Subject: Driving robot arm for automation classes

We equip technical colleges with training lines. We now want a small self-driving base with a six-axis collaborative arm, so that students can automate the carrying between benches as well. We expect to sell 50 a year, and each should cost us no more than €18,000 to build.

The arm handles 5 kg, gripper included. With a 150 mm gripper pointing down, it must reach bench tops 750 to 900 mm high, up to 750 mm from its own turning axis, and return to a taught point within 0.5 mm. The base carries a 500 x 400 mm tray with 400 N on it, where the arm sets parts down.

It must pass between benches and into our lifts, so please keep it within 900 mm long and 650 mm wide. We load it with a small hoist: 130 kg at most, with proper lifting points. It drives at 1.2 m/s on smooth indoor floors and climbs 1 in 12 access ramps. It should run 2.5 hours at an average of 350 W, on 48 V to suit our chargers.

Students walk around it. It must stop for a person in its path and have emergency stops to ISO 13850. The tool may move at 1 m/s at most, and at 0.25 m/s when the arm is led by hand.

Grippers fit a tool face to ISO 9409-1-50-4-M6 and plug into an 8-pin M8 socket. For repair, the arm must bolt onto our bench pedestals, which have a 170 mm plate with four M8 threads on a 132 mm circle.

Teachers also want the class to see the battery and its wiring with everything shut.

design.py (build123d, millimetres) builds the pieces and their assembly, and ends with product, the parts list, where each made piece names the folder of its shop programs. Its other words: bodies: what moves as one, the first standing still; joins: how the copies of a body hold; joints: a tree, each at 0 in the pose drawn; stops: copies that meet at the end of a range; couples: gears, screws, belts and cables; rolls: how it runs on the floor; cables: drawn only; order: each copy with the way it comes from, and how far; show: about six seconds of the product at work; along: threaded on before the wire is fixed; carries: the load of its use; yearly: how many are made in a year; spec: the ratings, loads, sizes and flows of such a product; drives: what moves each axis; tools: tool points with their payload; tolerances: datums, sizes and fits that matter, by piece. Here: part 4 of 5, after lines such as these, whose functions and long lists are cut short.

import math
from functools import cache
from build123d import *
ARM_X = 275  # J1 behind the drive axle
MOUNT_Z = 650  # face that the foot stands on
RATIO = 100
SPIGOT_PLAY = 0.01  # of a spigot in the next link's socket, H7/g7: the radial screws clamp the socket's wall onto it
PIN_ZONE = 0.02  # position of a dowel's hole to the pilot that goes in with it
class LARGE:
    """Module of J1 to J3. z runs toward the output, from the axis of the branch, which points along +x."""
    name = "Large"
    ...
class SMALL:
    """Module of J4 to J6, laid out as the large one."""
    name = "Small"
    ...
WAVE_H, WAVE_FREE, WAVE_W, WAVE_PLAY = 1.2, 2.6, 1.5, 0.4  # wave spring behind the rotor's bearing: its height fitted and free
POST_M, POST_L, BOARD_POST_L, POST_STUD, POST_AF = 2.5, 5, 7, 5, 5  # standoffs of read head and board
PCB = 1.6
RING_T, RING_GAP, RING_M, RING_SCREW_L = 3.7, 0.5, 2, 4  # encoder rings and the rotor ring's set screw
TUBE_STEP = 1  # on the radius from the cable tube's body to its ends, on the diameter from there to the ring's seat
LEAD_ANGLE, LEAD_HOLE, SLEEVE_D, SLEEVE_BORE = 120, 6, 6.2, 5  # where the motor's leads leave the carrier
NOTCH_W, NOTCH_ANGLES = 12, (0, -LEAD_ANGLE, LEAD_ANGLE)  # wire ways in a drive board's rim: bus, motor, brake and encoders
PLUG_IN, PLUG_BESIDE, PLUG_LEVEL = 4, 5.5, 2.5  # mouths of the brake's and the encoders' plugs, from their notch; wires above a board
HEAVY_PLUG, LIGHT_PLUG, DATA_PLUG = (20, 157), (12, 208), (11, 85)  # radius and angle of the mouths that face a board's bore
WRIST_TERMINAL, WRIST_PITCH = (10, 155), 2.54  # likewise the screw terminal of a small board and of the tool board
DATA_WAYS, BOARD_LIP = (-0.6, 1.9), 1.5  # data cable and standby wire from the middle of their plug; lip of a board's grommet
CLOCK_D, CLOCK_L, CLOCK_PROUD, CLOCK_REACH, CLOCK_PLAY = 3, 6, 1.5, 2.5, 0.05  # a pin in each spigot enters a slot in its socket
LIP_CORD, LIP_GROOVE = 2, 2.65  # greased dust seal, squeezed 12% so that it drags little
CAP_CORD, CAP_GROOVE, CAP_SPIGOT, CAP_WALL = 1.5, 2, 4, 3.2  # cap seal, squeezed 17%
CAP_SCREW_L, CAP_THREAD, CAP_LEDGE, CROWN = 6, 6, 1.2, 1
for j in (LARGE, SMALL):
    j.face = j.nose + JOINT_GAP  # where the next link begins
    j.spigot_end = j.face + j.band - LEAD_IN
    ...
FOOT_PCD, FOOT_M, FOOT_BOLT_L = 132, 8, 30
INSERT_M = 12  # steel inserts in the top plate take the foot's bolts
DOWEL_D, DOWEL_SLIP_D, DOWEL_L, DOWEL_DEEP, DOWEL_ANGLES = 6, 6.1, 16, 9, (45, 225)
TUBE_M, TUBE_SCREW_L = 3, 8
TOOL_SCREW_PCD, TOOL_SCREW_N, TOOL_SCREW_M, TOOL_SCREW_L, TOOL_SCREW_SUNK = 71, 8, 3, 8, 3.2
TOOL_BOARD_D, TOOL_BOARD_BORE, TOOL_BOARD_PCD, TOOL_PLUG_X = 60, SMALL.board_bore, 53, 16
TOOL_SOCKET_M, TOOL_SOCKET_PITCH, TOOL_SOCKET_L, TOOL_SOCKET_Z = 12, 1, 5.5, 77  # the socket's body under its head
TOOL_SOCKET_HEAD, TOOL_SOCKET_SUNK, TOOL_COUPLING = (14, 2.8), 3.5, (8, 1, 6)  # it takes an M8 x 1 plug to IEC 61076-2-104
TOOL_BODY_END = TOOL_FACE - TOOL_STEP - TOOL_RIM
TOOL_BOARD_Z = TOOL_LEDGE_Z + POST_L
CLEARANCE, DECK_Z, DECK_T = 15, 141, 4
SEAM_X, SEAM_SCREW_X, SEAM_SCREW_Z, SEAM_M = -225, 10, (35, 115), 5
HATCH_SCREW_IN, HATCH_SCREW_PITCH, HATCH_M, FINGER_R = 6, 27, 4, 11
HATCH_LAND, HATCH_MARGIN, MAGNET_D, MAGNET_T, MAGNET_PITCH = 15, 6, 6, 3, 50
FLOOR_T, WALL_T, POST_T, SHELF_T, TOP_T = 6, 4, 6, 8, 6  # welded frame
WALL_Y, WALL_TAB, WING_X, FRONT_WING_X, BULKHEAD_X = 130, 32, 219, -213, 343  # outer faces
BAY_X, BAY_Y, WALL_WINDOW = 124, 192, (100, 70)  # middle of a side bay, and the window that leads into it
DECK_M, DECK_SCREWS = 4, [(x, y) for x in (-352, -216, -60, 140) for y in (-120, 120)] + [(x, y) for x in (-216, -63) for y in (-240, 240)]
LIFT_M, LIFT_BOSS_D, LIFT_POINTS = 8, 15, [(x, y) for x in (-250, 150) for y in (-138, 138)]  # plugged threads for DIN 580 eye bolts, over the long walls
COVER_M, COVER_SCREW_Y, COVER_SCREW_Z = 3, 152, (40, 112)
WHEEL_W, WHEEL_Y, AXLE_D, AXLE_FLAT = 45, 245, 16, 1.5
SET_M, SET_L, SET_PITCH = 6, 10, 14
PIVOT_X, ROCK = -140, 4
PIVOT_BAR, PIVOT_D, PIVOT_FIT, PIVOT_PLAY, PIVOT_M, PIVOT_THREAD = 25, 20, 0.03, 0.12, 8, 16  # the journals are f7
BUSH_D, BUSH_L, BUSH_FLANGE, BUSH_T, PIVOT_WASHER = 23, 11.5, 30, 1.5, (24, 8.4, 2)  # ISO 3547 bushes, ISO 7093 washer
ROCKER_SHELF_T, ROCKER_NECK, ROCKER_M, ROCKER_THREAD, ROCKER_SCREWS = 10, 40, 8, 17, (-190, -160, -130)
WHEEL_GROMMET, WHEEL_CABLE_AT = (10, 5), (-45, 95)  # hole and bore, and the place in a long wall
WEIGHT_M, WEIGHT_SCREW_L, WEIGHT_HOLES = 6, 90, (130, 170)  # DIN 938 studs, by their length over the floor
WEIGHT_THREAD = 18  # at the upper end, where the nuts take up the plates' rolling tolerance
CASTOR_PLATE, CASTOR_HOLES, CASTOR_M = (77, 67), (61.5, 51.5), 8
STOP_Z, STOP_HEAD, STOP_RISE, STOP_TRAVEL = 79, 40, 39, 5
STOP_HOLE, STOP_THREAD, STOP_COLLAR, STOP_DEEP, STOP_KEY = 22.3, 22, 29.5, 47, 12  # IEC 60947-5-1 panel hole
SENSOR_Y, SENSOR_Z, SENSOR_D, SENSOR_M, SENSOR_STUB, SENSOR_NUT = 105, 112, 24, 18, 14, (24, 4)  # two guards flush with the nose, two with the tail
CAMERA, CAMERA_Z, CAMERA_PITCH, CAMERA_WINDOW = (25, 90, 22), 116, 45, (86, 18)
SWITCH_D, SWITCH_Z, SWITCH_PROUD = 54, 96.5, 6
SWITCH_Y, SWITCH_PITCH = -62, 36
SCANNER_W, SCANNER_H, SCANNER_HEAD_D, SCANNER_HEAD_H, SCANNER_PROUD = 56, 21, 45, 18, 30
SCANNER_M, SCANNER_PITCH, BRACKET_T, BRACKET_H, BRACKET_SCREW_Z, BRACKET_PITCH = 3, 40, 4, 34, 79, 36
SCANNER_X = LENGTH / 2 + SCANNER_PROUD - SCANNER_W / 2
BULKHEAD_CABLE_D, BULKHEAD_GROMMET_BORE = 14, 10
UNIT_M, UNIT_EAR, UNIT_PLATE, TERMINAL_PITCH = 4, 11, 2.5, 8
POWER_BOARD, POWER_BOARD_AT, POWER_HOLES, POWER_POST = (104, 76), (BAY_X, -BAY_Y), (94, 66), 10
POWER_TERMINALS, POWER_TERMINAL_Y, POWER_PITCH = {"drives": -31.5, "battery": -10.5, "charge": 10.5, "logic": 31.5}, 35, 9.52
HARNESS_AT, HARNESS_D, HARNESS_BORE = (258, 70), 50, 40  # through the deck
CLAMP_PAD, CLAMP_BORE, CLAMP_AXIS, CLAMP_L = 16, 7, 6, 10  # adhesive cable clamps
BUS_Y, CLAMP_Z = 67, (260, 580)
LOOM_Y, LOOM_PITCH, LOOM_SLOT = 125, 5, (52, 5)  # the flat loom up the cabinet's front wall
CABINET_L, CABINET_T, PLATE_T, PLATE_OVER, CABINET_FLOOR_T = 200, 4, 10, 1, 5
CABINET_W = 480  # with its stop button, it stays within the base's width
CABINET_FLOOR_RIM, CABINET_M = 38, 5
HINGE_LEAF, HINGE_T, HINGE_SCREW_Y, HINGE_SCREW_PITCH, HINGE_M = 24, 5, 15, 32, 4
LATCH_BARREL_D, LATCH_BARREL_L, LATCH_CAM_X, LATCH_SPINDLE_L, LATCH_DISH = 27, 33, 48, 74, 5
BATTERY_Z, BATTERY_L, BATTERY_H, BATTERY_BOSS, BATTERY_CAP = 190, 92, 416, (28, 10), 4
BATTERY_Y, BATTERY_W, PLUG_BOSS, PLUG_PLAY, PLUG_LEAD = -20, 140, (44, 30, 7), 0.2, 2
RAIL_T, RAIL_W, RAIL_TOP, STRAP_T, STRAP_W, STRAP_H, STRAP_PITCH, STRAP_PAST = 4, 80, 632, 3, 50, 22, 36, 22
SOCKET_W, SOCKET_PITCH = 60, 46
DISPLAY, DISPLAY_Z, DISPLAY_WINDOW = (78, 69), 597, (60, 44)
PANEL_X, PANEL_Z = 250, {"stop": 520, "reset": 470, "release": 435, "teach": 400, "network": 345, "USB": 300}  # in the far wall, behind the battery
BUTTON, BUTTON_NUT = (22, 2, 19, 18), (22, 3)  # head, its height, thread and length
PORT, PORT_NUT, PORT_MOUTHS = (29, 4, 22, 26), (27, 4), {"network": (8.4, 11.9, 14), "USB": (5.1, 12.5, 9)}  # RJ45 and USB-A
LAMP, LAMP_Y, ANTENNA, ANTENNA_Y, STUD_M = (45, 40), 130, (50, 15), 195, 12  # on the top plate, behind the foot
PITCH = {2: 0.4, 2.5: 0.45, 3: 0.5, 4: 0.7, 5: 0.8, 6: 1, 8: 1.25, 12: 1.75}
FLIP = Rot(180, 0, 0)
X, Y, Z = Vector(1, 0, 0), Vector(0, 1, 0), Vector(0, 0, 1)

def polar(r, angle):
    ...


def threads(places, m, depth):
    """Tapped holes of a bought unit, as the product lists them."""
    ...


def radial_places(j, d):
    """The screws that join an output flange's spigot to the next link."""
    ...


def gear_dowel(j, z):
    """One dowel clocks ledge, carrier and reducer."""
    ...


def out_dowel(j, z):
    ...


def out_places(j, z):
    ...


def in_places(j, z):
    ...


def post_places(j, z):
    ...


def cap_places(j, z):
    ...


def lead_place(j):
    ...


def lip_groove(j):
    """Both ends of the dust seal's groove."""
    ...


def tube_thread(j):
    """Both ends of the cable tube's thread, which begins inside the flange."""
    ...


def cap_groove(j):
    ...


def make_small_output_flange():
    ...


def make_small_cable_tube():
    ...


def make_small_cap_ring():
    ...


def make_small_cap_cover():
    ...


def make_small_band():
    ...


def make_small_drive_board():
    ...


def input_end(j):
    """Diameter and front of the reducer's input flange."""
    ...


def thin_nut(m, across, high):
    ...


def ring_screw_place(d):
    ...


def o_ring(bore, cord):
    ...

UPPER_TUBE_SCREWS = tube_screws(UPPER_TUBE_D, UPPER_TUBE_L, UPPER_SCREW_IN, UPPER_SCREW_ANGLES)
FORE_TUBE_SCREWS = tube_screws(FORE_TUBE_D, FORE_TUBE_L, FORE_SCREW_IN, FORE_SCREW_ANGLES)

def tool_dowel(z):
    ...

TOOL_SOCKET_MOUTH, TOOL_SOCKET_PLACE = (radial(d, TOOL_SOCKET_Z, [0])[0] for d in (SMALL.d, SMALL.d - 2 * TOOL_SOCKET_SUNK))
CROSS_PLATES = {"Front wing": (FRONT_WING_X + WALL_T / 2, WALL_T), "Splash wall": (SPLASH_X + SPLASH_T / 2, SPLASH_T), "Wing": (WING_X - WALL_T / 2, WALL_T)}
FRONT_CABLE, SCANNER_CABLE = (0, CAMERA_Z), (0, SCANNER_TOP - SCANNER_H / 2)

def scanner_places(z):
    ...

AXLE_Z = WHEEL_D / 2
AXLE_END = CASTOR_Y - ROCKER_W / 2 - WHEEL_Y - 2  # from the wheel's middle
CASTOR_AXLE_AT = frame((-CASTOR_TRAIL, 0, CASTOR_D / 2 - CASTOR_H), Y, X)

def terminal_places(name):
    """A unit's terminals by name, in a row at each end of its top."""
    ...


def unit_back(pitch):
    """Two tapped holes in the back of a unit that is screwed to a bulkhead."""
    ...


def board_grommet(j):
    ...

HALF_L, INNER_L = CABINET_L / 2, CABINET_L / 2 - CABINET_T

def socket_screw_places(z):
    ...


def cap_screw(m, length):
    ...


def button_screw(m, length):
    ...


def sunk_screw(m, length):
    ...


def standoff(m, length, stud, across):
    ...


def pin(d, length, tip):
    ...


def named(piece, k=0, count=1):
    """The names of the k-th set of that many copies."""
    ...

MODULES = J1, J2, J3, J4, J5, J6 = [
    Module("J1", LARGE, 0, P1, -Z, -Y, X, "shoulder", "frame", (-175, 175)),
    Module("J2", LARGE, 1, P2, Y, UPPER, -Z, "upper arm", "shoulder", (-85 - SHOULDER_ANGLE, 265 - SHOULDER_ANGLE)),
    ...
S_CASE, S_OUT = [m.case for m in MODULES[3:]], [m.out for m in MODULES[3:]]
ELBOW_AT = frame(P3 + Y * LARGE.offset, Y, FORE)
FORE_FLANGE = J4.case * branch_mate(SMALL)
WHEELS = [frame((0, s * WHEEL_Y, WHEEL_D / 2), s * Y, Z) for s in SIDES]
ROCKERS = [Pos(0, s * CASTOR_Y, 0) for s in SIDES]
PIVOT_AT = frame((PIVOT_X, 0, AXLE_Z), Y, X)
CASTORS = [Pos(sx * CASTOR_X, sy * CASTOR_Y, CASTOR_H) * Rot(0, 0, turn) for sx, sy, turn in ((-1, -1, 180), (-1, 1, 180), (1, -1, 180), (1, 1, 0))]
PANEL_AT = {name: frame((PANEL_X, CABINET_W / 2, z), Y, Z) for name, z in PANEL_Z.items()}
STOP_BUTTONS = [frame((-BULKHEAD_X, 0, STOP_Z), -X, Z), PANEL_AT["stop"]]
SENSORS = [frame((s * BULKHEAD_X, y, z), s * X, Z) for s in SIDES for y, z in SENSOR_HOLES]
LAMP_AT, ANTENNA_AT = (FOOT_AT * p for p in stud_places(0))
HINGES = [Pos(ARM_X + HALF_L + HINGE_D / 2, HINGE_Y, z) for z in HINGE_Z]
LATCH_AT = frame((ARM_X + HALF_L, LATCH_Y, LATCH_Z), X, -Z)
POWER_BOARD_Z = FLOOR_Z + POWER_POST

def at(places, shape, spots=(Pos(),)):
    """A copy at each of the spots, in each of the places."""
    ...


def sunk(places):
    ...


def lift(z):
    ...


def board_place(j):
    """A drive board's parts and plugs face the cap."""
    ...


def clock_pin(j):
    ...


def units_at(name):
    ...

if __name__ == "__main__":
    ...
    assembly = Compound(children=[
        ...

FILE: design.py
        *at(S_CASE, standoff(POST_M, BOARD_POST_L, POST_STUD, POST_AF), post_places(SMALL, SMALL.reader_z - PCB)),  # Small board standoff
        *at(S_CASE, make_small_drive_board(), [board_place(SMALL)]),  # Small drive board
        *at(S_CASE, board_grommet(SMALL), [board_place(SMALL)]),  # Small board grommet
        *at(S_CASE, button_screw(POST_M, 5), post_places(SMALL, SMALL.board_z - PCB)),  # Small board screw
        *at(S_OUT, make_small_output_flange()),  # Small output flange
        *at(S_OUT, cap_screw(SMALL.out_m, SMALL.out_l), out_places(SMALL, SMALL.dish_z)),  # Small output screw
        *at(S_OUT, o_ring(SMALL.lip_seal, LIP_CORD), lift(sum(lip_groove(SMALL)) / 2)),  # Small dust seal
        *at(S_OUT, make_small_cable_tube()),  # Small cable tube
        *at(S_OUT, thin_nut(SMALL.tube_d, SMALL.nut_af, SMALL.nut_t), lift(SMALL.dish_z)),  # Small tube nut
        *at(S_OUT, pin(SMALL.dowel_d, SMALL.dowel_l, 0.4), out_dowel(SMALL, SMALL.dish_z - SMALL.dowel_l)),  # Small output dowel
        *at(S_OUT, pin(CLOCK_D, CLOCK_L, 0.3), [clock_pin(SMALL)]),  # Small clocking pin
        *at(S_OUT, sunk_screw(SMALL.radial_m, SMALL.radial_l), sunk(radial_places(SMALL, SMALL.neck))),  # Small radial screw
        *at(S_OUT + [FORE_FLANGE], make_small_band(), lift(SMALL.face)),  # Small band
        *at(S_CASE, make_small_cap_ring()),  # Small cap ring
        *at(S_CASE, o_ring(SMALL.cap_seal, CAP_CORD), lift(sum(cap_groove(SMALL)) / 2)),  # Small cap seal
        *at(S_CASE, make_small_cap_cover(), [Pos(0, 0, SMALL.tail - CAP_LEDGE) * FLIP]),  # Small cap cover
        *at(S_CASE, button_screw(SMALL.cap_m, CAP_SCREW_L), cap_places(SMALL, SMALL.tail - SMALL.cap_floor)),  # Small cap screw
    ])


# ---------------------------------------------------------------- cables
#
# Rails
#   48 V, 25 A fuse: battery, main switch, power board, two contactors in series, arm controller (15 A) and wheel driver (8 A)
#   48 V, 15 A fuse: charging socket, power board, battery side of the main switch; switched off, the pack charges and every load is dead
#   48 V, 5 A fuse: power board, converter, and from its input terminals the display, the safety relay's contacts and the standby line
#   24 V, 5 A: converter, to computer, safety controller, safety relay with the contactor coils, and both controllers' logic
#   48 V arm bus, fused at 15 A in the arm controller: drive boards J1 to J3 in a chain; behind a 6.3 A fuse on J3's board, J4 to J6
#   48 V safe line, 0.7 A, beside the CAN pair: safety relay, arm controller, every drive board; it alone feeds the brakes and the gate drivers
#   48 V standby line, fused at 1 A in the arm controller, across every drive board to the tool board; no stop opens it, so a gripper keeps its hold
# Loads
#   each joint's motor (large 0.11 N m/A, 14.5 A rated, 21 A peak; small 2.8 A rated, 6 A peak): its drive board's bridge, three leads
#   each joint's brake: its drive board's brake switch; its two encoders: read head, one lead to the board
#   hub motors with their encoders and brakes: wheel driver, one cable each; it takes its orders from the computer
#   depth camera, laser scanner, antenna, network and USB sockets, the battery's data pair: computer; teach button: arm controller; tool socket: tool board
#   four guard sensors, warning lamp, the charging socket's pilot, the computer's watchdog, both controllers' safety links: safety controller
#   both stop buttons, two channels each, reset button and the safety controller's outputs: safety relay
# Limits, which the safety controller watches through the encoders
#   travel: 1.2 m/s only forward and with the arm over the deck; else 0.3 m/s, also at the corners in a turn, with lamp and sounder on; none while charging
#   arm: 1 m/s at the tool, 0.25 m/s while a guard sees someone or the teach button lets it be led by hand; J1 20 N m, which the parked wheels resist
#   joint angles: the arm stops while a hand still fits between it and the cabinet, at limits still to be worked out
#   guards: those that face the way of travel count; their field is 0.6 m at 1.2 m/s, where stopping takes 0.5, and 0.1 m at 0.3 m/s
#   a warning field twice as long slows the robot; for docking the field is muted at 0.1 m/s
# Stops
#   a guard halts the drives under power; the robot may back away, and goes on by itself 2 s after the field is clear
#   a stop button, a broken limit or a lapsed watchdog trips the relay: the motors brake on a ramp, and 0.7 s later it drops both contactors
#   and opens the safe lines to arm and wheels; it closes again on the reset button, if the contactors' mirror contacts show both open
#   only while it is open, its break contact feeds the release button, which holds 48 V on the controllers' release inputs, past the relay:
#   the wheels roll free, and each joint opens its brake while it is pushed, damped by its shorted windings; the bus stays dead
#   the robot parks at 15% of charge, which keeps that supply
# Leads end in keyed plugs or ferrules and are tied in looms; plugs and ties are not drawn
# Each lead of the arm is finished on the bench, and its end that faces a board's bore is threaded through cable tube and grommet, the largest plug first

def cable(d, colour, corners):
    """A cable along (body, point) corners, which are rounded to a little over three diameters."""
    ways = [b[1] - a[1] for a, b in zip(corners, corners[1:])]
    through = [[*corners[0], ways[0].normalized()]]
    for (body, corner), before, after in zip(corners[1:], ways, ways[1:]):
        reach = max(3.2 * d * math.tan(math.radians(before.get_angle(after)) / 2), d)
        for way, sign in ((before, -1), (after, 1)):
            point = corner + way.normalized() * sign * min(reach, 0.95 * way.length)
            if (point - through[-1][1]).dot(way.normalized()) > 0.3:
                through.append([body, point, way.normalized()])
    return {"d": d, "finish": colour + " rubber", "through": through + [[*corners[-1], ways[-1].normalized()]]}


def on(body, place, *points):
    return [(body, (place * Pos(*p)).position) for p in points]


BUS = {"plus": "red", "minus": "black", "data": "blue", "standby": "violet"}  # the data cable holds the twisted pair and the safe line
WIRE_LEVEL = PCB + PLUG_LEVEL


def lay(size, wire):
    """A wire's place in the round bundle."""
    return polar(0.72 * size.wire, 90 * list(BUS).index(wire))


def abreast(size, wire):
    """Its place where the four lie side by side."""
    return (1.5 - list(BUS).index(wire)) * (size.wire + 0.1)


def outlet(j, size, wire):
    """Where a wire leaves a board on the side of its bore: radius, angle, and how far aside."""
    if wire == "data" or (wire == "standby" and j is LARGE):
        return *DATA_PLUG, DATA_WAYS[wire == "standby"]
    if j is SMALL:
        return *WRIST_TERMINAL, {"minus": 1, "plus": 0, "standby": -1}[wire] * WRIST_PITCH
    return *(HEAVY_PLUG if size is LARGE else LIGHT_PLUG), (0.5 if wire == "minus" else -0.5) * size.plug_pitch


def axial_way(link, board, j, size, wire, onward):
    """From a plug that faces a board's bore, in a bow through its grommet, and on along the axis."""
    (x, y), (reach, angle, aside) = lay(size, wire), outlet(j, size, wire)
    return on(link, board * Rot(0, 0, angle), (reach, aside, WIRE_LEVEL)) + on(link, board, (x, y, WIRE_LEVEL + 3.2 * size.wire), (x, y, -onward))


def tube_way(m, wire, size=None):
    """From the drive board through the cable tube, in which the wires twist, to the output flange."""
    j, size = m.size, size or m.size
    board = m.case * board_place(j)
    end = on(m.output_link, board, (*lay(size, wire), j.board_z - j.tube_front - 1))
    return axial_way(m.link, board, j, size, wire, j.brake_back - j.board_z) + end


def side_way(m, wire):
    """From the drive board round its rim, along the motor, and out through the branch."""
    j = m.size
    (x, y), across = j.plug_at, abreast(j, wire)
    start = {"plus": (x + j.plug_pitch / 2, y), "minus": (x - j.plug_pitch / 2, y), "data": (x + DATA_WAYS[0], -j.data_beside), "standby": (x + DATA_WAYS[1], -j.data_beside)}
    rim = on(m.link, m.case * board_place(j), (*start[wire], WIRE_LEVEL), (j.wire_r, across, WIRE_LEVEL))
    return rim + on(m.link, m.case, (j.wire_r, -across, 0), (j.d / 2 + 1, -across, 0))


def terminal(name, label, copy=0):
    return (units_at(name)[copy] * terminal_places(name)[label]).position - Z


def fixed(*points):
    return [("frame", Vector(p)) for p in points]


def rising(point, level):
    return fixed(point, (point.X, point.Y, level))


def down_to(level, *where):
    return rising(terminal(*where), level)[::-1]


def jumper(d, colour, a, b, level, *by):
    """From one terminal up to a level, by way of some places, and down to another terminal."""
    return cable(d, colour, down_to(level, *a)[::-1] + fixed(*[(*p, level) for p in by]) + down_to(level, *b))


def from_power_board(name, pole, level):
    """From a terminal of the power board up and in through the long wall's window."""
    x, y, z = POWER_BOARD_AT[0] + POWER_TERMINALS[name] + pole * POWER_PITCH / 2, POWER_BOARD_AT[1] + POWER_TERMINAL_Y, POWER_BOARD_Z + PCB + 5
    return fixed((x, y, z), (x, y + 14, z), (x, y + 14, level), (x, -WALL_Y + 22, level))


def arm_bus(wire):
    """Up the cabinet's front wall, clear of the battery and its way out, and under the top plate to the foot. The tool takes no plus from the bus."""
    dx, dy = lay(LARGE, wire)
    y, wall, low, high = BUS_Y + dy, ARM_X - INNER_L + CLAMP_AXIS + dx, 114 - dx, MOUNT_Z - PLATE_T - 4 - dx
    riser = down_to(low, "Arm controller", "bus " + wire)[::-1] + fixed(
        (190, y, low), (HARNESS_AT[0] + dx, y, low), (HARNESS_AT[0] + dx, y, DECK_Z + 25), (wall, y, CLAMP_Z[0] - 25), (wall, y, high),
        (ARM_X + dx, 12 + dy, high), (ARM_X + dx, 12 + dy, MOUNT_Z + 10), (ARM_X + dx, dy, MOUNT_Z + 40))
    into_forearm = on("forearm", ELBOW_AT, (-abreast(SMALL, wire), 0, -35), (35, -abreast(SMALL, wire), 0))
    into_tool = axial_way("tool", J6.out * Pos(0, 0, TOOL_BOARD_Z), SMALL, SMALL, wire, POST_L)[::-1]
    large = [riser + tube_way(J1, wire)[::-1], side_way(J1, wire)[:-1] + tube_way(J2, wire)[::-1], side_way(J2, wire) + side_way(J3, wire)[::-1]]
    small = [tube_way(J3, wire, SMALL) + into_forearm + side_way(J4, wire)[::-1], tube_way(J4, wire) + side_way(J5, wire)[-2::-1],
             tube_way(J5, wire) + side_way(J6, wire)[-2::-1], *[tube_way(J6, wire) + into_tool] * (wire != "plus")]
    return [cable(SMALL.wire if wire == "standby" else j.wire, BUS[wire], way) for j, ways in ((LARGE, large), (SMALL, small)) for way in ways]


def module_leads(m):
    """Three motor leads through one notch of the board, the brake's and the encoders' through the next."""
    j = m.size
    motor, other = (m.case * board_place(j) * Rot(0, 0, a) for a in NOTCH_ANGLES[1:])
    d, out, (x, y) = round(0.85 * j.wire, 1), j.board_z - lead_place(j)[0].position.Z, j.plug_at
    leads = []
    for s in (-1, 0, 1):
        up, across = polar(0.6 * d, 120 * s)
        bundled = [(j.stator_d / 2 - 3, across, out + up), (j.carrier_d / 2 + 3 * d - up, across, out + up)]
        leads.append(cable(d, "orange", on(m.link, motor, *bundled, (j.wire_r, s * (d + 0.4), WIRE_LEVEL), (x + s * j.motor_pitch, y, WIRE_LEVEL))))
    for s, colour, z in ((1, "yellow", j.board_z - j.brake_back - 4), (-1, "grey", j.board_z - j.reader_z + PCB / 2)):
        way = (j.brake_d / 2, 2 * s, z), (j.wire_r, 2 * s, z), (j.wire_r, 2 * s, WIRE_LEVEL), (j.notch - PLUG_IN, s * PLUG_BESIDE, WIRE_LEVEL)
        leads.append(cable(1.2, colour, on(m.link, other, *way)))
    return leads


def wheel_cable(side, name):
    """From the axle's end in a bow that takes the rocker's swing, and through the long wall."""
    (x, z), bay = WHEEL_CABLE_AT, side * (WALL_Y + 28)
    way = fixed((0, bay, AXLE_Z), (x, bay, z), (x, side * (WALL_Y - 20), z), *[(x - 15, 0, z)] * (side > 0))
    return cable(WHEEL_GROMMET[1], "black", [(name + " rocker", Vector(0, side * (WHEEL_Y + AXLE_END), AXLE_Z))] + way + down_to(z, "Wheel driver", name + " wheel"))


def from_battery(dx, level):
    """From the battery's socket down through the deck."""
    x, y, z = HARNESS_AT[0] + dx, HARNESS_AT[1] - 12, BATTERY_Z - RAIL_T - 5
    return fixed((x, BATTERY_Y + SOCKET_W / 2, z), (x, y, z), (x, y, level))


def into_tail(y, dz=0):
    """Through the rear bulkhead to the main switch or the charging socket."""
    return fixed((BULKHEAD_X - 35, y, SWITCH_Z + dz), (BULKHEAD_X, y, SWITCH_Z + dz))


def from_converter(d, colour, label, level, x, *to):
    """Through the long wall's window at that x."""
    return jumper(d, colour, ("Converter", label), to, level, (x, WALL_Y + 14), (x, WALL_Y - 14))


def power_cables():
    pack_side, load_side, inlet, past_wall = SWITCH_Y + 3, SWITCH_Y - 3, -SWITCH_Y, 22 - WALL_Y
    return [
        cable(4, "red", from_battery(-1, SWITCH_Z + 3) + into_tail(pack_side, 3)),
        cable(4, "red", from_power_board("battery", 1, 100) + fixed((200, past_wall, 100)) + into_tail(load_side)),
        cable(4, "black", from_power_board("battery", -1, 103) + from_battery(-6, 103)[::-1]),
        cable(3, "red", from_power_board("charge", 1, 86) + into_tail(inlet - 3)),
        cable(4, "red", from_power_board("charge", -1, 90) + into_tail(pack_side, -3)),
        cable(3, "black", from_battery(4, SWITCH_Z) + into_tail(inlet + 3)),
        cable(4, "red", from_power_board("drives", 1, 94) + down_to(94, "Contactor", "in")),
        jumper(4, "red", ("Contactor", "out"), ("Contactor", "in", 1), 94),
        jumper(4, "red", ("Contactor", "out", 1), ("Arm controller", "plus"), 124),
        cable(4, "black", from_power_board("drives", -1, 84) + down_to(84, "Arm controller", "minus")),
        jumper(3, "red", ("Contactor", "second out", 1), ("Wheel driver", "plus"), 108),
        jumper(3, "black", ("Arm controller", "wheel minus"), ("Wheel driver", "minus"), 82),
        cable(2, "red", from_power_board("logic", 1, 94) + down_to(94, "Converter", "48 V plus")),
        cable(2, "black", from_power_board("logic", -1, 96) + down_to(96, "Converter", "48 V minus")),
        from_converter(2, "red", "48 V relay", 100, 146, "Safety relay", "48 V"),
        from_converter(2, "violet", "48 V standby", 102, 140, "Arm controller", "48 V standby"),
        from_converter(3, "grey", "24 V relay", 106, 106, "Safety relay", "24 V"),
        from_converter(3, "grey", "24 V arm", 96, 86, "Arm controller", "24 V"),
        from_converter(3.5, "grey", "24 V computer", 107, 82, "Computer", "24 V"),
        from_converter(3, "grey", "24 V safety", 103, 86, "Safety controller", "24 V"),
        from_converter(3, "grey", "24 V wheels", 100, 90, "Wheel driver", "24 V"),
        wheel_cable(-1, "left"), wheel_cable(1, "right"),
    ]


def guard_cable(place, label, level):
    return cable(3, "yellow", on("frame", place, (0, 0, -SENSOR_STUB), (0, 0, -SENSOR_STUB - 25), (level - SENSOR_Z, 0, -SENSOR_STUB - 70)) + down_to(level, "Safety controller", label))


def safety_cables():
    contacts, guards = STOP_DEEP - BULKHEAD_X, [f"{end} {side} guard" for end in ("front", "rear") for side in ("left", "right")]
    return [
        *[cable(2, "yellow", fixed((contacts, y, STOP_Z), (contacts + 12, y, STOP_Z), (contacts + 12, 2 * y, z)) + down_to(z, "Safety relay", f"nose stop {k}"))
          for k, y, z in ((1, -5, 114), (2, 5, 128))],
        *[guard_cable(*lead) for lead in zip(SENSORS, guards, (112, 110, 128, 128))],
        cable(2, "yellow", into_tail(-SWITCH_Y, -5)[::-1] + fixed((200, 20, 100)) + down_to(100, "Safety controller", "pilot")),
        jumper(3, "yellow", ("Safety controller", "computer"), ("Computer", "safety link"), 118, (-92, 34)),
        jumper(3, "yellow", ("Safety controller", "wheel driver"), ("Wheel driver", "safety link"), 102, (-92, -34)),
        jumper(3, "yellow", ("Safety controller", "arm controller"), ("Arm controller", "safety link"), 82),
        jumper(3, "yellow", ("Safety controller", "relay"), ("Safety relay", "safety link"), 112),
        *[jumper(2.5, "yellow", ("Safety relay", f"coil {k + 1}"), ("Contactor", "coil", k), 108 + 4 * k) for k in (0, 1)],
        jumper(2, "yellow", ("Safety relay", "arm's safe line"), ("Arm controller", "safe line"), 108),
        jumper(2, "yellow", ("Safety relay", "wheels' safe line"), ("Wheel driver", "safe line"), 114),
        jumper(2, "yellow", ("Arm controller", "wheel release"), ("Wheel driver", "release"), 78),
    ]


def data_cables():
    return [
        jumper(3, "blue", ("Computer", "arm controller"), ("Arm controller", "computer"), 86),
        jumper(3, "blue", ("Computer", "wheel driver"), ("Wheel driver", "computer"), 118, (-120, 0)),
        cable(2, "blue", from_battery(-11, 118) + down_to(118, "Computer", "battery")),
        cable(3.5, "black", fixed((-BULKHEAD_X, *FRONT_CABLE), (-250, *FRONT_CABLE)) + down_to(CAMERA_Z, "Computer", "camera")),
        cable(3, "black", fixed((SCANNER_X - SCANNER_W / 2, *SCANNER_CABLE), (240, *SCANNER_CABLE), (170, 5, 120)) + down_to(120, "Computer", "scanner")),
    ]


def loom_cables():
    """From the base through the deck, side by side up the cabinet's front wall, and across to the units in its far wall and top plate."""
    def wall_unit(name, deep, aside=0):
        return [(PANEL_AT[name] * Pos(aside, 0, -deep - reach)).position for reach in (25, 0)]

    def from_below(end):
        return [end - Z * 18, end]

    display = Vector(PANEL_X, CABINET_W / 2 - CABINET_T - 4, DISPLAY_Z - DISPLAY[1] / 2)
    in_bay = fixed((BAY_X + 42, WALL_Y - 14, 102), (BAY_X + 42, WALL_Y + 14, 102))
    leads = [
        (3, "black", down_to(128, "Safety controller", "lamp"), from_below(LAMP_AT.position - Z * PLATE_T)),
        (3, "black", down_to(124, "Computer", "antenna"), from_below(ANTENNA_AT.position - Z * PLATE_T)),
        (3, "grey", in_bay + down_to(102, "Converter", "48 V display"), from_below(display)),
        (4, "yellow", down_to(108, "Safety relay", "cabinet stop"), wall_unit("stop", STOP_DEEP, 5)),
        (3, "yellow", down_to(102, "Safety relay", "reset"), wall_unit("reset", BUTTON[3])),
        (2, "red", down_to(128, "Safety relay", "release"), wall_unit("release", BUTTON[3], 3)),
        (2, "yellow", down_to(122, "Arm controller", "release"), wall_unit("release", BUTTON[3], -3)),
        (3, "yellow", down_to(122, "Arm controller", "teach"), wall_unit("teach", BUTTON[3])),
        (4, "blue", down_to(120, "Computer", "network"), wall_unit("network", PORT[3])),
        (4, "black", down_to(116, "Computer", "USB"), wall_unit("USB", PORT[3])),
    ]
    cables = []
    for k, (d, colour, start, (near, end)) in enumerate(leads):
        x, y = HARNESS_AT[0] + LOOM_PITCH * (k % 5 - 2), HARNESS_AT[1] + 6 * (1 + k // 5)
        wall, across = ARM_X - INNER_L + CLAMP_AXIS, LOOM_Y + LOOM_PITCH * (k - (len(leads) - 1) / 2)
        way = fixed((x, y, start[0][1].Z), (x, y, DECK_Z + 25), (wall, across, CLAMP_Z[0] - 25), (wall, across, near.Z), near, end)
        cables.append(cable(d, colour, start[::-1] + way))
    return cables


TOOL_LEAD = cable(2, "grey", on("tool", J6.out, (TOOL_PLUG_X, 0, TOOL_BOARD_Z + WIRE_LEVEL), (TOOL_PLUG_X + 8, 0, TOOL_SOCKET_Z))
                  + on("tool", J6.out * TOOL_SOCKET_PLACE, (0, 0, -TOOL_SOCKET_L)))

# ---------------------------------------------------------------- product

WHITE, PANEL_GREY, LIGHT_GREY, FRAME_GREY = "#f4f4f2 paint", "#b9b9b9 paint", "#d4d4d2 paint", "#8c8f94 paint"
ALUMINIUM, SHEET_ALUMINIUM, STEEL = "aluminium 6061-T6", "aluminium 5052-H32", "mild steel S235"
WRAPPED = "steel strip with bronze and PTFE lining"


def made(material, finish, *names):
    return {name: {"folder": name.lower().replace(" ", "_"), "material": material, "finish": finish} for name in names}


def bought(what, material, finish, grams, tapped=None):
    return {"bought": what, "material": material, "finish": finish, "grams": grams} | ({"threads": tapped} if tapped else {})


def screw(standard, m, length, finish=None):
    return {"bought": f"ISO{standard} M{m:g}x{length:g}"} | ({"finish": finish} if finish else {})


def thread(male, m, z0, z1, pitch=None):
    return [{"male": male, "d": m, "pitch": pitch or PITCH[m], "from": [0, 0, z0], "to": [0, 0, z1]}]


def standoff_entry(m, length, stud, grams):
    tapped = thread(True, m, 0, -stud) + threads(lift(length), m, min(length - 1, 2 * m))
    return bought(f"male-female hexagon standoff M{m:g} x {length} + {stud:g}, brass", "brass", "brass", grams, tapped)


def dowel(d, length):
    return {"bought": f"ISO2338 {d}x{length}"}


def grommet_entry(hole, bore, panel, grams):
    return bought(f"rubber grommet for a {hole} mm hole, {hole} x {bore}, {panel} mm panel", "rubber", "black rubber", grams)


def brake_pieces(j, torque, grams):
    brake = f"hollow-shaft spring-applied brake {torque} N m, 48 V, {j.brake_d} x {j.brake_l}"
    return {"brake body": bought(brake, "mild steel", "zinc steel", grams[0], threads(post_places(j, j.brake_back), POST_M, POST_STUD + 1)),
            "brake disc": bought(brake, "steel disc with linings", "blackened steel", grams[1]),
            "brake hub": bought(brake, "alloy steel", "bright steel", grams[2])}

def module_pieces(j, frame_size, gear_torque, gear_grams, motor_torque, motor_grams, bearings, bearing_grams, brake_torque, brake_grams):
    gear = f"strain wave reducer with crossed roller bearing, high-torque hollow unit {frame_size}, flange {j.gear_d}, {RATIO} to 1, {gear_torque} N m continuous" + ", bearing for 160 N m of tilt" * (j is LARGE)
    motor = f"frameless torque motor {j.stator_d} x {j.stack}, bore {j.rotor_bore}, {motor_torque} N m, wound for 3000 rpm on 48 V"
    bearing = f"thin section ball bearing {bearings[0]}, {j.journal} x {j.bearing_d} x {j.bearing_w}"
    steady = f"thin section ball bearing {bearings[1]}, {j.tube_d} x {j.tube_bearing_d} x {j.tube_bearing_w}"
    wave = f"wave spring washer for bearing bore {j.bearing_d}, {WAVE_W} x {j.wave_t}, {j.wave_n} waves, {WAVE_FREE} free, {j.wave_force} N at {WAVE_H}"
    ring_thread = threads(ring_screw_place(j.encoder_d), RING_M, (j.encoder_d - j.ring_seat) / 2)
    pieces = {
        "reducer case": bought(gear, "alloy steel", "grey steel", gear_grams[0]),
        "reducer output": bought(gear, "bearing steel", "bright steel", gear_grams[1], threads(out_places(j, j.out_z), j.out_m, j.out_l - j.web + 2)),
        "reducer input": bought(gear, "alloy steel", "bright steel", gear_grams[2], threads(in_places(j, j.in_z), j.in_m, input_end(j)[1] - j.in_z)),
        "stator": bought(motor, "laminated silicon steel, potted copper", "copper", motor_grams[0]),
        "rotor": bought(motor, "steel ring with neodymium magnets", "nickel", motor_grams[1]),
        "bearing outer ring": bought(bearing, "bearing steel", "bright steel", 0.6 * bearing_grams[0]),
        "bearing inner ring": bought(bearing, "bearing steel", "bright steel", 0.4 * bearing_grams[0]),
        "tube bearing outer ring": bought(steady, "bearing steel", "bright steel", 0.6 * bearing_grams[1]),
        "tube bearing inner ring": bought(steady, "bearing steel", "bright steel", 0.4 * bearing_grams[1]),
        **brake_pieces(j, brake_torque, brake_grams),
        "rotor encoder ring": bought(f"magnetic encoder ring {j.encoder_d}, bore {j.ring_seat}, 17 bit", "stainless steel", "blackened steel", j.encoder_d / 3, ring_thread),
        "output encoder ring": bought(f"magnetic encoder ring {j.encoder_d}, bore {j.tube_d - TUBE_STEP}, absolute 19 bit", "stainless steel", "blackened steel", j.encoder_d / 2),
        "read head": bought(f"dual encoder read head {j.brake_d}, 3.3 V, SPI", "FR4", "#20252a plastic", j.brake_d / 7),
        "tube nut": bought(f"thin hexagon nut M{j.tube_d} x {j.tube_pitch:g}, {j.nut_af} across flats", "brass", "nickel", j.tube_d / 4, thread(False, j.tube_d, 0, j.nut_t, j.tube_pitch)),
        "board grommet": grommet_entry(j.board_bore, j.grommet_bore, PCB, 0.5),
        "carrier dowel": dowel(j.dowel_d, j.dowel_l),
        "output dowel": dowel(j.dowel_d, j.dowel_l),
        "clocking pin": dowel(CLOCK_D, CLOCK_L),
        "cartridge screw": screw(4762, j.hold_m, j.hold_l),
        "ring screw": screw(4026, RING_M, RING_SCREW_L),
        "wave spring": bought(wave, "spring steel", "bright steel", j.bearing_d / 75) | {"flexible": True},
        "lead sleeve": bought(f"silicone sleeve for a {LEAD_HOLE} mm hole, bore {SLEEVE_BORE}", "silicone", "black rubber", 0.1),
        "head standoff": standoff_entry(POST_M, POST_L, POST_STUD, 0.9),
        "board standoff": standoff_entry(POST_M, BOARD_POST_L, POST_STUD, 1.2),
        "dust seal": {"bought": f"ORING {j.lip_seal:g}x{LIP_CORD}"},
        "cap seal": {"bought": f"ORING {j.cap_seal:g}x{CAP_CORD}"},
        "reducer screw": screw(4762, j.gear_m, j.gear_l),
        "output screw": screw(4762, j.out_m, j.out_l),
        "shaft screw": screw(4762, j.in_m, j.in_l),
        "brake screw": screw(4762, j.brake_m, j.brake_screw_l),
        "board screw": screw(7380, POST_M, 5),
        "cap screw": screw(7380, j.cap_m, CAP_SCREW_L, "blackened steel"),
        "radial screw": screw(10642, j.radial_m, j.radial_l),
    }
    own = [("aluminium A356", WHITE, "housing"), (ALUMINIUM, "aluminium", "motor carrier"), ("steel C45", "blackened steel", "rotor shaft"),
           (ALUMINIUM, "aluminium", "output flange"), (ALUMINIUM, "aluminium", "cable tube"), (ALUMINIUM, "#d9822b paint", "cap ring"),
           ("PA12", WHITE, "cap cover"), ("silicone", "#ececea plastic", "band"), ("FR4", "green", "drive board")]
    pieces = {f"{j.name} {name}": entry for name, entry in pieces.items()}
    for material, finish, name in own:
        pieces |= made(material, finish, f"{j.name} {name}")
    pieces[f"{j.name} cable tube"]["threads"] = thread(True, j.tube_d, *tube_thread(j), j.tube_pitch)
    return pieces


CASTOR = "apparatus swivel castor, polyurethane wheel 75 x 25, height 100, trail 30, 75 kg"
HUB_MOTOR = "hub servo motor 125 x 45, 48 V 150 W, with encoder and 8 N m power-off brake"
STOP = "mushroom emergency stop switch 40, for a 22 mm hole in 4 mm plate, latching, 2 NC, 24 V 3 A"
HINGE = "die-cast surface hinge 54 x 48"
LATCH = "swing handle latch 130 with adjustable cam"
BATTERY_SOCKET = "battery socket 60 V 40 A, two sprung contacts and a data pair"
GUARD = "safety ultrasonic sensor M18 with its nut, 2 m, switched protective and warning fields, two safe outputs, 24 V 1 W"
PUSH_BUTTON = "piezo push button 19, no moving part, on while pressed, 60 V 2 A"
BUTTON_THREAD, PORT_THREAD = (thread(True, m, -0.5, -length, 1) for *_, m, length in (BUTTON, PORT))
LARGE_BRAKE_GRAMS = (225, 20, 35)

PIECES = {
    **made(STEEL, FRAME_GREY, "Floor", "Left long wall", "Right long wall", "Front wing", "Splash wall", "Wing", "Castor shelf", "Seam post", "Hatch frame",
           "Front bulkhead", "Rear bulkhead", "Top frame", "Lifting boss", "Rocker shelf", "Counterweight"),
    **made(SHEET_ALUMINIUM, "#2e2e2e paint", "Deck", "Rear deck"),
    **made(SHEET_ALUMINIUM, LIGHT_GREY, "Nose", "Tail", "Door"),
    **made(SHEET_ALUMINIUM, PANEL_GREY, "Left short panel", "Left long panel", "Right short panel", "Right long panel"),
    **made(STEEL, PANEL_GREY, "Hatch"),
    **made(STEEL, "#30323a paint", "Scanner bracket"),
    **made(ALUMINIUM, "aluminium", "Rocker", "Upper arm flange"),
    **made("stainless steel 304", FRAME_GREY, "Pivot axle"),
    **made("FR4", "green", "Power board", "Tool board"),
    **made(SHEET_ALUMINIUM, LIGHT_GREY, "Cabinet floor", "Cabinet shell", "Lap strip", "Keeper", "Battery rail", "Battery key"),
    **made(STEEL, LIGHT_GREY, "Battery strap"),
    **made(SHEET_ALUMINIUM, "#3a3a3a paint", "Top plate"),
    **made("PET", "clear", "Clear side"),
    **made(ALUMINIUM, WHITE, "Foot", "Upper arm tube", "Forearm tube", "Forearm flange", "Tool body"),
    **made(ALUMINIUM, "#808080 paint", "Tool flange"),
    **made("aluminium A356", WHITE, "Elbow"),
    **made("rubber EPDM", "#2c2c2c rubber", "Collar"),
    **module_pieces(LARGE, 25, 140, (1050, 400, 170), 1.6, (350, 175), ("6806", "2520"), (26, 3), 1.6, LARGE_BRAKE_GRAMS),
    **module_pieces(SMALL, 14, 14, (330, 110, 55), 0.25, (83, 32), ("6704", "6700"), (6, 1.5), 0.3, (92, 9, 17)),
    # J1 bears no weight: its brake holds the level arm on a ramp, 10 N m, and slips before the base would turn on the floor
    **{f"Swing {name}": entry for name, entry in brake_pieces(LARGE, 0.2, LARGE_BRAKE_GRAMS).items()},
    "Castor plate": bought(CASTOR, "zinc steel", "zinc steel", 153),
    "Castor fork": bought(CASTOR, "zinc steel", "zinc steel", 194),
    "Castor wheel": bought(CASTOR, "polyurethane on nylon", "#c5cf94 plastic", 87),
    "Hub motor axle": bought(HUB_MOTOR, "steel and copper", "bright steel", 1500),
    "Hub motor wheel": bought(HUB_MOTOR, "aluminium with a polyurethane tread", "#9298b0 plastic", 1000),
    "Pivot bush": bought(f"flanged composite bush {PIVOT_D} x {BUSH_D} x {BUSH_L}, flange {BUSH_FLANGE}", WRAPPED, "tin-plated steel", 12),
    "Pivot washer": bought("large washer ISO 7093, 8.4 x 24 x 2", "zinc steel", "zinc steel", 6),
    "Arm controller": bought("six-axis arm controller, 48 V DC 1000 W, with braking shunt, soft start, 15 A and 1 A output fuses, CAN bus, safety link and brake release input", "aluminium case", "#25272b paint", 1600),
    "Computer": bought("single-board computer in a finned case, with Wi-Fi, Ethernet and USB, 24 V 25 W", "aluminium case", "aluminium", 450),
    "Wheel driver": bought("two-axis servo driver 48 V 2 x 15 A, with soft start, safe torque off, safety link, brake outputs and brake release input", "aluminium case", "#25272b paint", 400),
    "Converter": bought("DC converter 48 V to 24 V, 120 W", "aluminium case", "aluminium", 380),
    "Safety controller": bought("programmable safety controller 24 V 5 W, with safe speed monitoring, field switching, muting and automatic restart", "pa6", "yellow plastic", 280),
    "Safety relay": bought("two-channel safety relay 24 V, with off-delay, monitored reset, contactor feedback, make and break contacts 60 V 2 A", "pa6", "yellow plastic", 210),
    "Contactor": bought("DC contactor 48 V 50 A, coil 24 V, with mirror contact", "pa6", "black plastic", 250),
    "Stop button body": bought(STOP, "pa6", "black plastic", 14, thread(True, STOP_THREAD, -13, -0.5, 1.5)),
    "Stop button head": bought(STOP, "pa6", "#8c1a1a plastic", 14),
    "Stop button nut": bought(STOP, "pa6", "grey plastic", 4, thread(False, STOP_THREAD, -WALL_T - 6, -WALL_T, 1.5)),
    "Stop button contacts": bought(STOP, "pa6", "grey plastic", 28),
    "Depth camera": bought("depth camera 90 x 25, USB 5 V 3 W", "aluminium case", "#25272b paint", 75, threads(unit_back(CAMERA_PITCH), 4, 8)),
    "Main switch": bought("battery isolator switch 48 V 100 A", "pa6", "black plastic", 120, threads(unit_back(SWITCH_PITCH), 4, 8)),
    "Charging socket": bought("keyed charging socket 60 V 15 A, touch-proof, with pilot contact", "pa6", "black plastic", 70, threads(unit_back(SWITCH_PITCH), 4, 8)),
    "Guard sensor": bought(GUARD, "stainless steel", "#25272b paint", 60, thread(True, SENSOR_M, -0.5, -SENSOR_STUB, 1)),
    "Guard sensor nut": bought(GUARD, "stainless steel", "stainless steel", 7, thread(False, SENSOR_M, 0, SENSOR_NUT[1], 1)),
    "Reset button": bought(PUSH_BUTTON + ", blue", "aluminium", "#2a55a5 paint", 14, BUTTON_THREAD),
    "Release button": bought(PUSH_BUTTON + ", black", "aluminium", "black paint", 14, BUTTON_THREAD),
    "Teach button": bought(PUSH_BUTTON + ", green", "aluminium", "#2f8f4a paint", 14, BUTTON_THREAD),
    "Button nut": bought("thin hexagon nut M19 x 1, 22 across flats", "aluminium", "aluminium", 2, thread(False, BUTTON[2], 0, BUTTON_NUT[1], 1)),
    "Network socket": bought("RJ45 panel coupler for a 22 mm hole", "pa6", "black plastic", 16, PORT_THREAD),
    "USB socket": bought("USB-A panel coupler for a 22 mm hole", "pa6", "black plastic", 16, PORT_THREAD),
    "Data socket nut": bought("thin hexagon nut M22 x 1, 27 across flats", "pa6", "black plastic", 1, thread(False, PORT[2], 0, PORT_NUT[1], 1)),
    "Warning lamp": bought("amber LED beacon 45 with sounder, stud M12, 24 V 2 W", "pc", "#e8a21c plastic", 55, thread(True, STUD_M, 0, -PLATE_T)),
    "Antenna": bought("Wi-Fi puck antenna 50 x 15, stud M12, 2.4 and 5 GHz", "abs", "black plastic", 45, thread(True, STUD_M, 0, -PLATE_T)),
    "Laser scanner": bought("laser scanner 56 x 56, 12 m, 5 V 1.5 W", "pc", "#9a9eb4 plastic", 110, threads(scanner_places(0), SCANNER_M, 8)),
    "Battery": bought("lithium battery pack 48 V 30 Ah with protection, 40 A fuse and thermistor", "aluminium case", "#8e8e8e paint", 8300),
    "Battery socket": bought(BATTERY_SOCKET, "pa6", "#3c3c3c plastic", 80, threads(socket_screw_places(0), 4, 10)),
    "Socket contact": bought(BATTERY_SOCKET, "brass", "brass", 5),
    "Display": bought("battery display 78 x 69, 48 V 0.5 W, with adhesive frame", "abs", "#555555 plastic", 55),
    "Deck grommet": grommet_entry(HARNESS_D, HARNESS_BORE, DECK_T, 9),
    "Cable clamp": bought("self-adhesive cable clamp 16 x 16, for 7 mm", "pa6", "black plastic", 1),
    "Loom clamp": bought("self-adhesive flat cable clamp 60 x 16, for 52 x 5", "pa6", "black plastic", 4),
    "Lifting plug": bought("rubber blanking plug for a 9 mm hole, 4 mm panel", "rubber", "#2e2e2e rubber", 0.3),
    "Foot insert": bought("solid thread insert M8, outside M12, 10 long, with locking patch", "steel", "zinc steel", 4, thread(True, INSERT_M, 0, -PLATE_T) + thread(False, FOOT_M, 0, -PLATE_T)),
    "Scanner grommet": grommet_entry(BULKHEAD_CABLE_D, BULKHEAD_GROMMET_BORE, WALL_T, 1.2),
    "Wheel grommet": grommet_entry(*WHEEL_GROMMET, WALL_T, 1),
    "Hinge fixed leaf": bought(HINGE, "zinc", "#8f93ab paint", 55),
    "Hinge door leaf": bought(HINGE, "zinc", "#8f93ab paint", 42),
    "Latch housing": bought(LATCH, "zinc", "#8f939c paint", 210, thread(True, LATCH_BARREL_D, -1, -14, 1.5)),
    "Latch nut": bought(LATCH, "zinc steel", "zinc steel", 12, thread(False, LATCH_BARREL_D, -CABINET_T, -CABINET_T - 5, 1.5)),
    "Latch handle": bought(LATCH, "zinc", "black paint", 95, thread(True, 6, -LATCH_BARREL_L - 5, -LATCH_SPINDLE_L)),
    "Latch cam": bought(LATCH, "zinc steel", "#c99a94 paint", 45, threads(lift(-LATCH_BARREL_L - 5), 6, 24)),
    "Tool socket": bought("panel socket M8 A, 8 pins, front mounting M12 x 1 with seal, 30 V 1.5 A", "brass", "nickel", 5,
                          thread(True, TOOL_SOCKET_M, 0, -TOOL_SOCKET_L, TOOL_SOCKET_PITCH)
                          + thread(False, TOOL_COUPLING[0], TOOL_SOCKET_HEAD[1], TOOL_SOCKET_HEAD[1] - TOOL_COUPLING[2], TOOL_COUPLING[1])),
    "Tool board grommet": grommet_entry(TOOL_BOARD_BORE, SMALL.grommet_bore, PCB, 0.5),
    "Power board standoff": standoff_entry(3, POWER_POST, FLOOR_T, 2.2),
    "Hatch magnet": {"bought": f"MAGNET {MAGNET_D}x{MAGNET_T}"},
    "Clinch nut": {"bought": "CLINCH M4"},
    "Foot dowel": dowel(DOWEL_D, DOWEL_L),
    "Upper arm pin": dowel(CLOCK_D, CLOCK_L),
    "Forearm pin": dowel(CLOCK_D, CLOCK_L),
    "Tool dowel": dowel(SMALL.dowel_d, SMALL.dowel_l),
    "Deck screw": screw(10642, DECK_M, 10, "blackened steel"),
    "Cover screw": screw(10642, COVER_M, 8),
    "Seam screw": screw(7380, SEAM_M, 8, "blackened steel"),
    "Hatch screw": screw(7380, HATCH_M, 8, "blackened steel"),
    "Castor screw": screw(7380, CASTOR_M, 12),
    "Counterweight screw": bought(f"stud DIN 938 M{WEIGHT_M} x {WEIGHT_SCREW_L}, 8.8", "zinc steel", "zinc steel", 20,
                                  thread(True, WEIGHT_M, 0, -WEIGHT_M) + thread(True, WEIGHT_M, WEIGHT_SCREW_L - WEIGHT_THREAD, WEIGHT_SCREW_L)),
    "Counterweight nut": {"bought": f"ISO7040 M{WEIGHT_M}"},
    "Pivot screw": screw(4762, PIVOT_M, 16),
    "Rocker screw": screw(4762, ROCKER_M, 25),
    "Axle set screw": screw(4026, SET_M, SET_L),
    "Unit screw": screw(4762, UNIT_M, 8),
    "Power board screw": screw(7380, 3, 6),
    "Bulkhead screw": screw(4762, 4, 10),
    "Bracket screw": screw(7380, 4, 8),
    "Scanner screw": screw(10642, SCANNER_M, 10, "blackened steel"),
    "Cabinet screw": screw(10642, CABINET_M, 16),
    "Clear side screw": screw(10642, COVER_M, 8),
    "Socket screw": screw(10642, 4, 12),
    "Strap screw": screw(4762, 3, 6),
    "Hinge screw": screw(10642, HINGE_M, 12),
    "Hinge nut": {"bought": "CLINCH M4"},
    "Foot bolt": screw(4762, FOOT_M, FOOT_BOLT_L, "blackened steel"),
    "Upper arm screw": screw(10642, LARGE.radial_m, LARGE.radial_l),
    "Forearm screw": screw(10642, SMALL.radial_m, SMALL.radial_l),
    "Tube screw": screw(10642, TUBE_M, TUBE_SCREW_L),
    "Tool screw": screw(4762, TOOL_SCREW_M, TOOL_SCREW_L, "blackened steel"),
    "Tool board screw": screw(7380, POST_M, 5),
    "Tool board standoff": standoff_entry(POST_M, POST_L, POST_STUD, 0.9),
}


def every(piece, count):
    return named(piece, 0, count)


N_UPPER, N_FORE = len(UPPER_TUBE_SCREWS), len(FORE_TUBE_SCREWS)
TUBE_SCREWS = every("Tube screw", N_UPPER + N_FORE)
LONG_WALLS, WINGS = ["Left long wall-1", "Right long wall-1"], [name for piece in CROSS_PLATES for name in every(piece, 2)]
BODIES = {
    "frame": [],
    "shoulder": [],
    "upper arm": ["Upper arm tube-1", *every("Upper arm flange", 2), *every("Upper arm pin", 2), *every("Upper arm screw", 2 * LARGE.radial_n), *every("Collar", 2), *TUBE_SCREWS[:N_UPPER]],
    "forearm": ["Elbow-1", "Forearm tube-1", "Forearm flange-1", "Forearm pin-1", "Small band-4", *every("Forearm screw", SMALL.radial_n), *TUBE_SCREWS[N_UPPER:]],
    "wrist 1": [],
    "wrist 2": [],
    "tool": ["Tool body-1", "Tool flange-1", "Tool dowel-1", "Tool board-1", "Tool board grommet-1", "Tool socket-1",
             *every("Tool screw", TOOL_SCREW_N), *every("Tool board standoff", 3), *every("Tool board screw", 3)],
    "door": ["Door-1", "Latch housing-1", "Latch nut-1", *every("Hinge door leaf", 2), *named("Hinge screw", 1, 4), *named("Hinge nut", 1, 4)],
    "latch": ["Latch handle-1", "Latch cam-1"],
    "stop head": ["Stop button head-1"],
    "cabinet stop head": ["Stop button head-2"],
}
# Every screw of the arm and the running gear is set with thread locker, which is not listed
JOINS = [
    *[["Floor-1", name, "weld"] for name in (*LONG_WALLS, *WINGS, *every("Seam post", 2), "Hatch frame-1", "Front bulkhead-1", "Rear bulkhead-1")],
    *[["Top frame-1", name, "weld"] for name in (*LONG_WALLS, *WINGS, *every("Lifting boss", len(LIFT_POINTS)))],
    *[[f"{piece}-{k}", wall, "weld"] for piece in (*CROSS_PLATES, "Castor shelf") for k, wall in enumerate(LONG_WALLS, 1)],
    *[[f"{a}-{k}", f"{b}-{k}", "weld"] for a, b in (("Castor shelf", "Wing"), ("Seam post", "Front wing")) for k in (1, 2)],
    *[[name, wall, "weld"] for name in ("Front bulkhead-1", "Rear bulkhead-1", "Pivot axle-1") for wall in LONG_WALLS],
    ["Hatch frame-1", "Wing-1", "weld"], ["Battery key-1", "Battery rail-1", "weld"],
    *[["Cabinet shell-1", name, "weld"] for name in ("Cabinet floor-1", "Top plate-1", "Keeper-1", "Battery rail-1", *every("Lap strip", 2))],
    *[[nut, panel, "press"] for k, side in enumerate(("Left", "Right"))
      for nut, panel in zip(named("Clinch nut", k, 4), [f"{side} short panel-1"] + 3 * [f"{side} long panel-1"])],
    *[[nut, sheet, "press"] for k, sheet in enumerate(("Cabinet shell-1", "Door-1")) for nut in named("Hinge nut", k, 4)],
    *[[magnet, "Hatch frame-1", "glue"] for magnet in every("Hatch magnet", 2)],
    *[[dowel, "Top plate-1", "press"] for dowel in every("Foot dowel", 2)],
    *[[f"Upper arm flange-{k}", "Upper arm tube-1", "glue"] for k in (1, 2)],
    *[[f"Collar-{k}", "Upper arm tube-1", "press"] for k in (1, 2)],
    *[[f"Upper arm pin-{k}", f"Upper arm flange-{k}", "press"] for k in (1, 2)], ["Forearm pin-1", "Forearm flange-1", "press"], ["Tool dowel-1", "Tool body-1", "press"],
    ["Elbow-1", "Forearm tube-1", "glue"], ["Forearm flange-1", "Forearm tube-1", "glue"], ["Small band-4", J4.one("housing"), "press"],
    ["Display-1", "Cabinet shell-1", "glue"],
    *[[clamp, "Cabinet shell-1", "glue"] for clamp in every("Cable clamp", 2) + every("Loom clamp", 2)],
    *[[plug, "Deck-1", "press"] for plug in every("Lifting plug", len(LIFT_POINTS))],
]
JOINTS, COUPLES, DRIVES, STOPS = [], [], [], []
SOCKETS = ["Foot-1", J1.one("housing"), "Elbow-1", J5.one("housing"), J6.one("housing"), "Tool body-1"]  # what each output flange goes into

for m, socket_piece in zip(MODULES, SOCKETS):
    j = m.size
    on_case = dict.fromkeys(["housing", "motor carrier", "carrier dowel", "reducer case", "stator", "bearing outer ring", "wave spring", "lead sleeve", "brake body",
                             "read head", "drive board", "board grommet", "cap ring", "cap seal", "cap cover"], 1)
    on_case |= {"reducer screw": j.gear_n, "cartridge screw": 2, "brake screw": 3, "head standoff": 3, "board standoff": 3, "board screw": 3, "cap screw": 4}
    on_rotor = dict.fromkeys(["reducer input", "rotor shaft", "rotor", "bearing inner ring", "brake hub", "brake disc", "rotor encoder ring", "ring screw", "tube bearing outer ring"], 1)
    on_rotor |= {"shaft screw": 4}
    on_output = dict.fromkeys(["reducer output", "output flange", "output dowel", "clocking pin", "dust seal", "cable tube", "tube nut", "tube bearing inner ring", "output encoder ring", "band"], 1)
    on_output |= {"output screw": j.gear_n, "radial screw": j.radial_n}
    for body, pieces in ((m.link, on_case), (m.rotor, on_rotor), (m.output_link, on_output)):
        BODIES.setdefault(body, []).extend(name for piece, count in pieces.items() for name in m.all(piece, count))
    JOINS += [[m.one(a), m.one(b), how] for a, b, how in (
        ("stator", "motor carrier", "glue"), ("rotor", "rotor shaft", "glue"), ("lead sleeve", "motor carrier", "press"),
        ("bearing inner ring", "rotor shaft", "press"), ("tube bearing inner ring", "cable tube", "press"), ("output encoder ring", "cable tube", "glue"),
        ("carrier dowel", "motor carrier", "press"), ("output dowel", "output flange", "press"), ("clocking pin", "output flange", "press"), ("cap cover", "cap ring", "glue"))]
    JOINS.append([m.one("band"), socket_piece, "press"])
    housing_turns = m in (J1, J2)  # these two stand on their output flanges
    parent, child = (m.output_link, m.link) if housing_turns else (m.link, m.output_link)
    JOINTS += [{"name": m.name, "type": "hinge", "on": parent, "moves": child, "at": m.at, "axis": m.axis, "range": m.travel},
               {"name": m.rotor, "type": "hinge", "on": m.link, "moves": m.rotor, "at": m.at, "axis": m.axis}]
    COUPLES.append({"follows": m.rotor, "drive": m.name, "ratio": RATIO if housing_turns else -RATIO, "between": [m.one("reducer input"), m.one("reducer output")], "unit": True})
    DRIVES.append({"joint": m.name, "by": [m.one("stator"), m.one("rotor")], "rated": j.rated, "peak": j.peak, "speed": 180, "brake": True})

for k, side in enumerate(("left", "right")):
    rocker, arm, shelf, wheel, axle = f"{side} rocker", *[f"{piece}-{k + 1}" for piece in ("Rocker", "Rocker shelf", "Hub motor wheel", "Hub motor axle")]
    BODIES[rocker] = [arm, shelf, axle, f"Castor plate-{k + 1}", *named("Castor screw", k, 4), *named("Rocker screw", k, 3), *named("Pivot bush", k, 2), *named("Axle set screw", k, 2)]
    BODIES[f"{side} wheel"] = [wheel]
    JOINS += [[name, arm, "press"] for name in named("Pivot bush", k, 2)]
    JOINTS += [{"name": rocker, "type": "hinge", "on": "frame", "moves": rocker, "at": (ROCKERS[k] * PIVOT_AT).position, "axis": Y, "range": [-ROCK, ROCK], "holds_by": "load"},
               {"name": f"{side} wheel", "type": "hinge", "on": rocker, "moves": f"{side} wheel", "at": WHEELS[k].position, "axis": Y}]
    STOPS += [{"joint": rocker, "at": end, "between": [shelf, f"Front wing-{k + 1}"]} for end in (-ROCK, ROCK)]
    DRIVES.append({"joint": f"{side} wheel", "by": [axle, wheel], "rated": 6, "peak": 15, "speed": 1100, "brake": True})

for k, (place, bearer) in enumerate(zip(CASTORS, ("left rocker", "right rocker", "frame", "frame")), 1):
    BODIES |= {f"fork {k}": [f"Castor fork-{k}"], f"castor {k}": [f"Castor wheel-{k}"]}
    JOINTS += [{"name": f"swivel {k}", "type": "hinge", "on": bearer, "moves": f"fork {k}", "at": place.position, "axis": Z},
               {"name": f"castor {k}", "type": "hinge", "on": f"fork {k}", "moves": f"castor {k}", "at": (place * CASTOR_AXLE_AT).position, "axis": Y}]

JOINTS += [
    {"name": "door", "type": "hinge", "on": "frame", "moves": "door", "at": HINGES[0].position, "axis": -Z, "range": [0, 180], "after": {"latch": 90}, "holds_by": "hand"},
    {"name": "latch", "type": "hinge", "on": "door", "moves": "latch", "at": LATCH_AT.position, "axis": -X, "range": [0, 90], "holds_by": ["Latch handle-1", "Latch housing-1"]},
    *[{"name": where + "stop button", "type": "slide", "on": "frame", "moves": where + "stop head", "at": place.position, "axis": -place.z_axis.direction,
       "range": [0, STOP_TRAVEL], "holds_by": [f"Stop button head-{k}", f"Stop button body-{k}"]} for k, (where, place) in enumerate(zip(("", "cabinet "), STOP_BUTTONS), 1)],
]


def spigot_size(j):
    return {"at": (-(j.socket - SPIGOT_PLAY) / 2, 0, j.radial_z), "size": "h7"}


def dowel_hole(places):
    return {"at": places[0].position, "size": "H7", "position": PIN_ZONE}


TOLERANCES = {
    "Upper arm flange": [spigot_size(LARGE)],
    "Forearm flange": [spigot_size(SMALL)],
    "Tool body": [dowel_hole(tool_dowel(TOOL_BODY_END - 1))],
    "Tool flange": [dowel_hole(tool_dowel(TOOL_BODY_END + 1))],
}
for j in (LARGE, SMALL):
    TOLERANCES |= {f"{j.name} housing": [dowel_hole(gear_dowel(j, j.seat - 1))], f"{j.name} motor carrier": [dowel_hole(gear_dowel(j, j.seat + 1))],
                   f"{j.name} output flange": [spigot_size(j), dowel_hole(out_dowel(j, j.out_z + 1))]}


def put(names, way=None, travel=0, **more):
    """A step of the assembly: one copy or several, from that way."""
    return {"put": [names] if isinstance(names, str) else names} | ({"from": way, "travel": travel} if way else {}) | more


def group(name, *steps):
    return {"group": name, "steps": list(steps)}


def each(names, places, travel=25, **more):
    """Screws that each go in along their own axis."""
    return [put(name, p.z_axis.direction, travel, **more) for name, p in zip(names, places, strict=True)]


def stretched(name):
    # A closed ring: an O-ring is rolled into its groove, a band or collar waits on the link and is slid over the screws
    return put(name, in_place="opened")


def module_steps(m):
    """The cartridge is built on the reducer and goes into the housing from the output end; the cable tube goes in later, from the cap's end, and then the board."""
    j, out, back, one, many = m.size, m.axis, -m.axis, m.one, m.all
    return [
        group(f"{m.name} carrier", put(one("motor carrier")), put(one("carrier dowel"), out, 20), put(one("wave spring"), out, 90),
              put(one("lead sleeve"), (m.case * lead_place(j)[0]).z_axis.direction, 25), put(one("stator"), out, 80)),
        group(f"{m.name} shaft", put(one("rotor shaft")), put(one("rotor"), back, 70)),  # bonded and balanced before it meets the reducer
        group(f"{m.name} cartridge",
              put([one("reducer case"), one("reducer output"), one("reducer input")]), put(f"@{m.name} shaft", back, 20), put(many("shaft screw", 4), back, 80),
              put([one("bearing outer ring"), one("bearing inner ring")], back, 50),
              put(f"@{m.name} carrier", back, 110), put(many("cartridge screw", 2), out, 40),
              put([one("brake body"), one("brake disc"), one("brake hub")], back, 40), put(many("brake screw", 3), back, 30),
              put(one("rotor encoder ring"), back, 20), put(one("ring screw"), m.case.x_axis.direction, 30),
              put(many("head standoff", 3), back, 20), put(one("read head"), back, 20), put(many("board standoff", 3), back, 20)),
        group(f"{m.name} flange", put(one("output flange")), put(one("output dowel"), out, 25), put(one("clocking pin"), m.out.x_axis.direction, 15), stretched(one("dust seal"))),
        group(f"{m.name} tube", put(one("cable tube")), put([one("tube bearing outer ring"), one("tube bearing inner ring")], back, 20), put(one("output encoder ring"), back, 15)),
        group(f"{m.name} board", put(one("drive board")), put(one("board grommet"), back, 10)),
        group(m.name,
              put(one("housing")), put(f"@{m.name} cartridge", out, 140), put(many("reducer screw", j.gear_n), out, 50), put(f"@{m.name} flange", out, 30),
              put(many("output screw", j.gear_n), out, 30), put(f"@{m.name} tube", back, 160), put(one("tube nut"), out, 20),
              put(f"@{m.name} board", back, 30), put(many("board screw", 3), back, 30)),
    ]
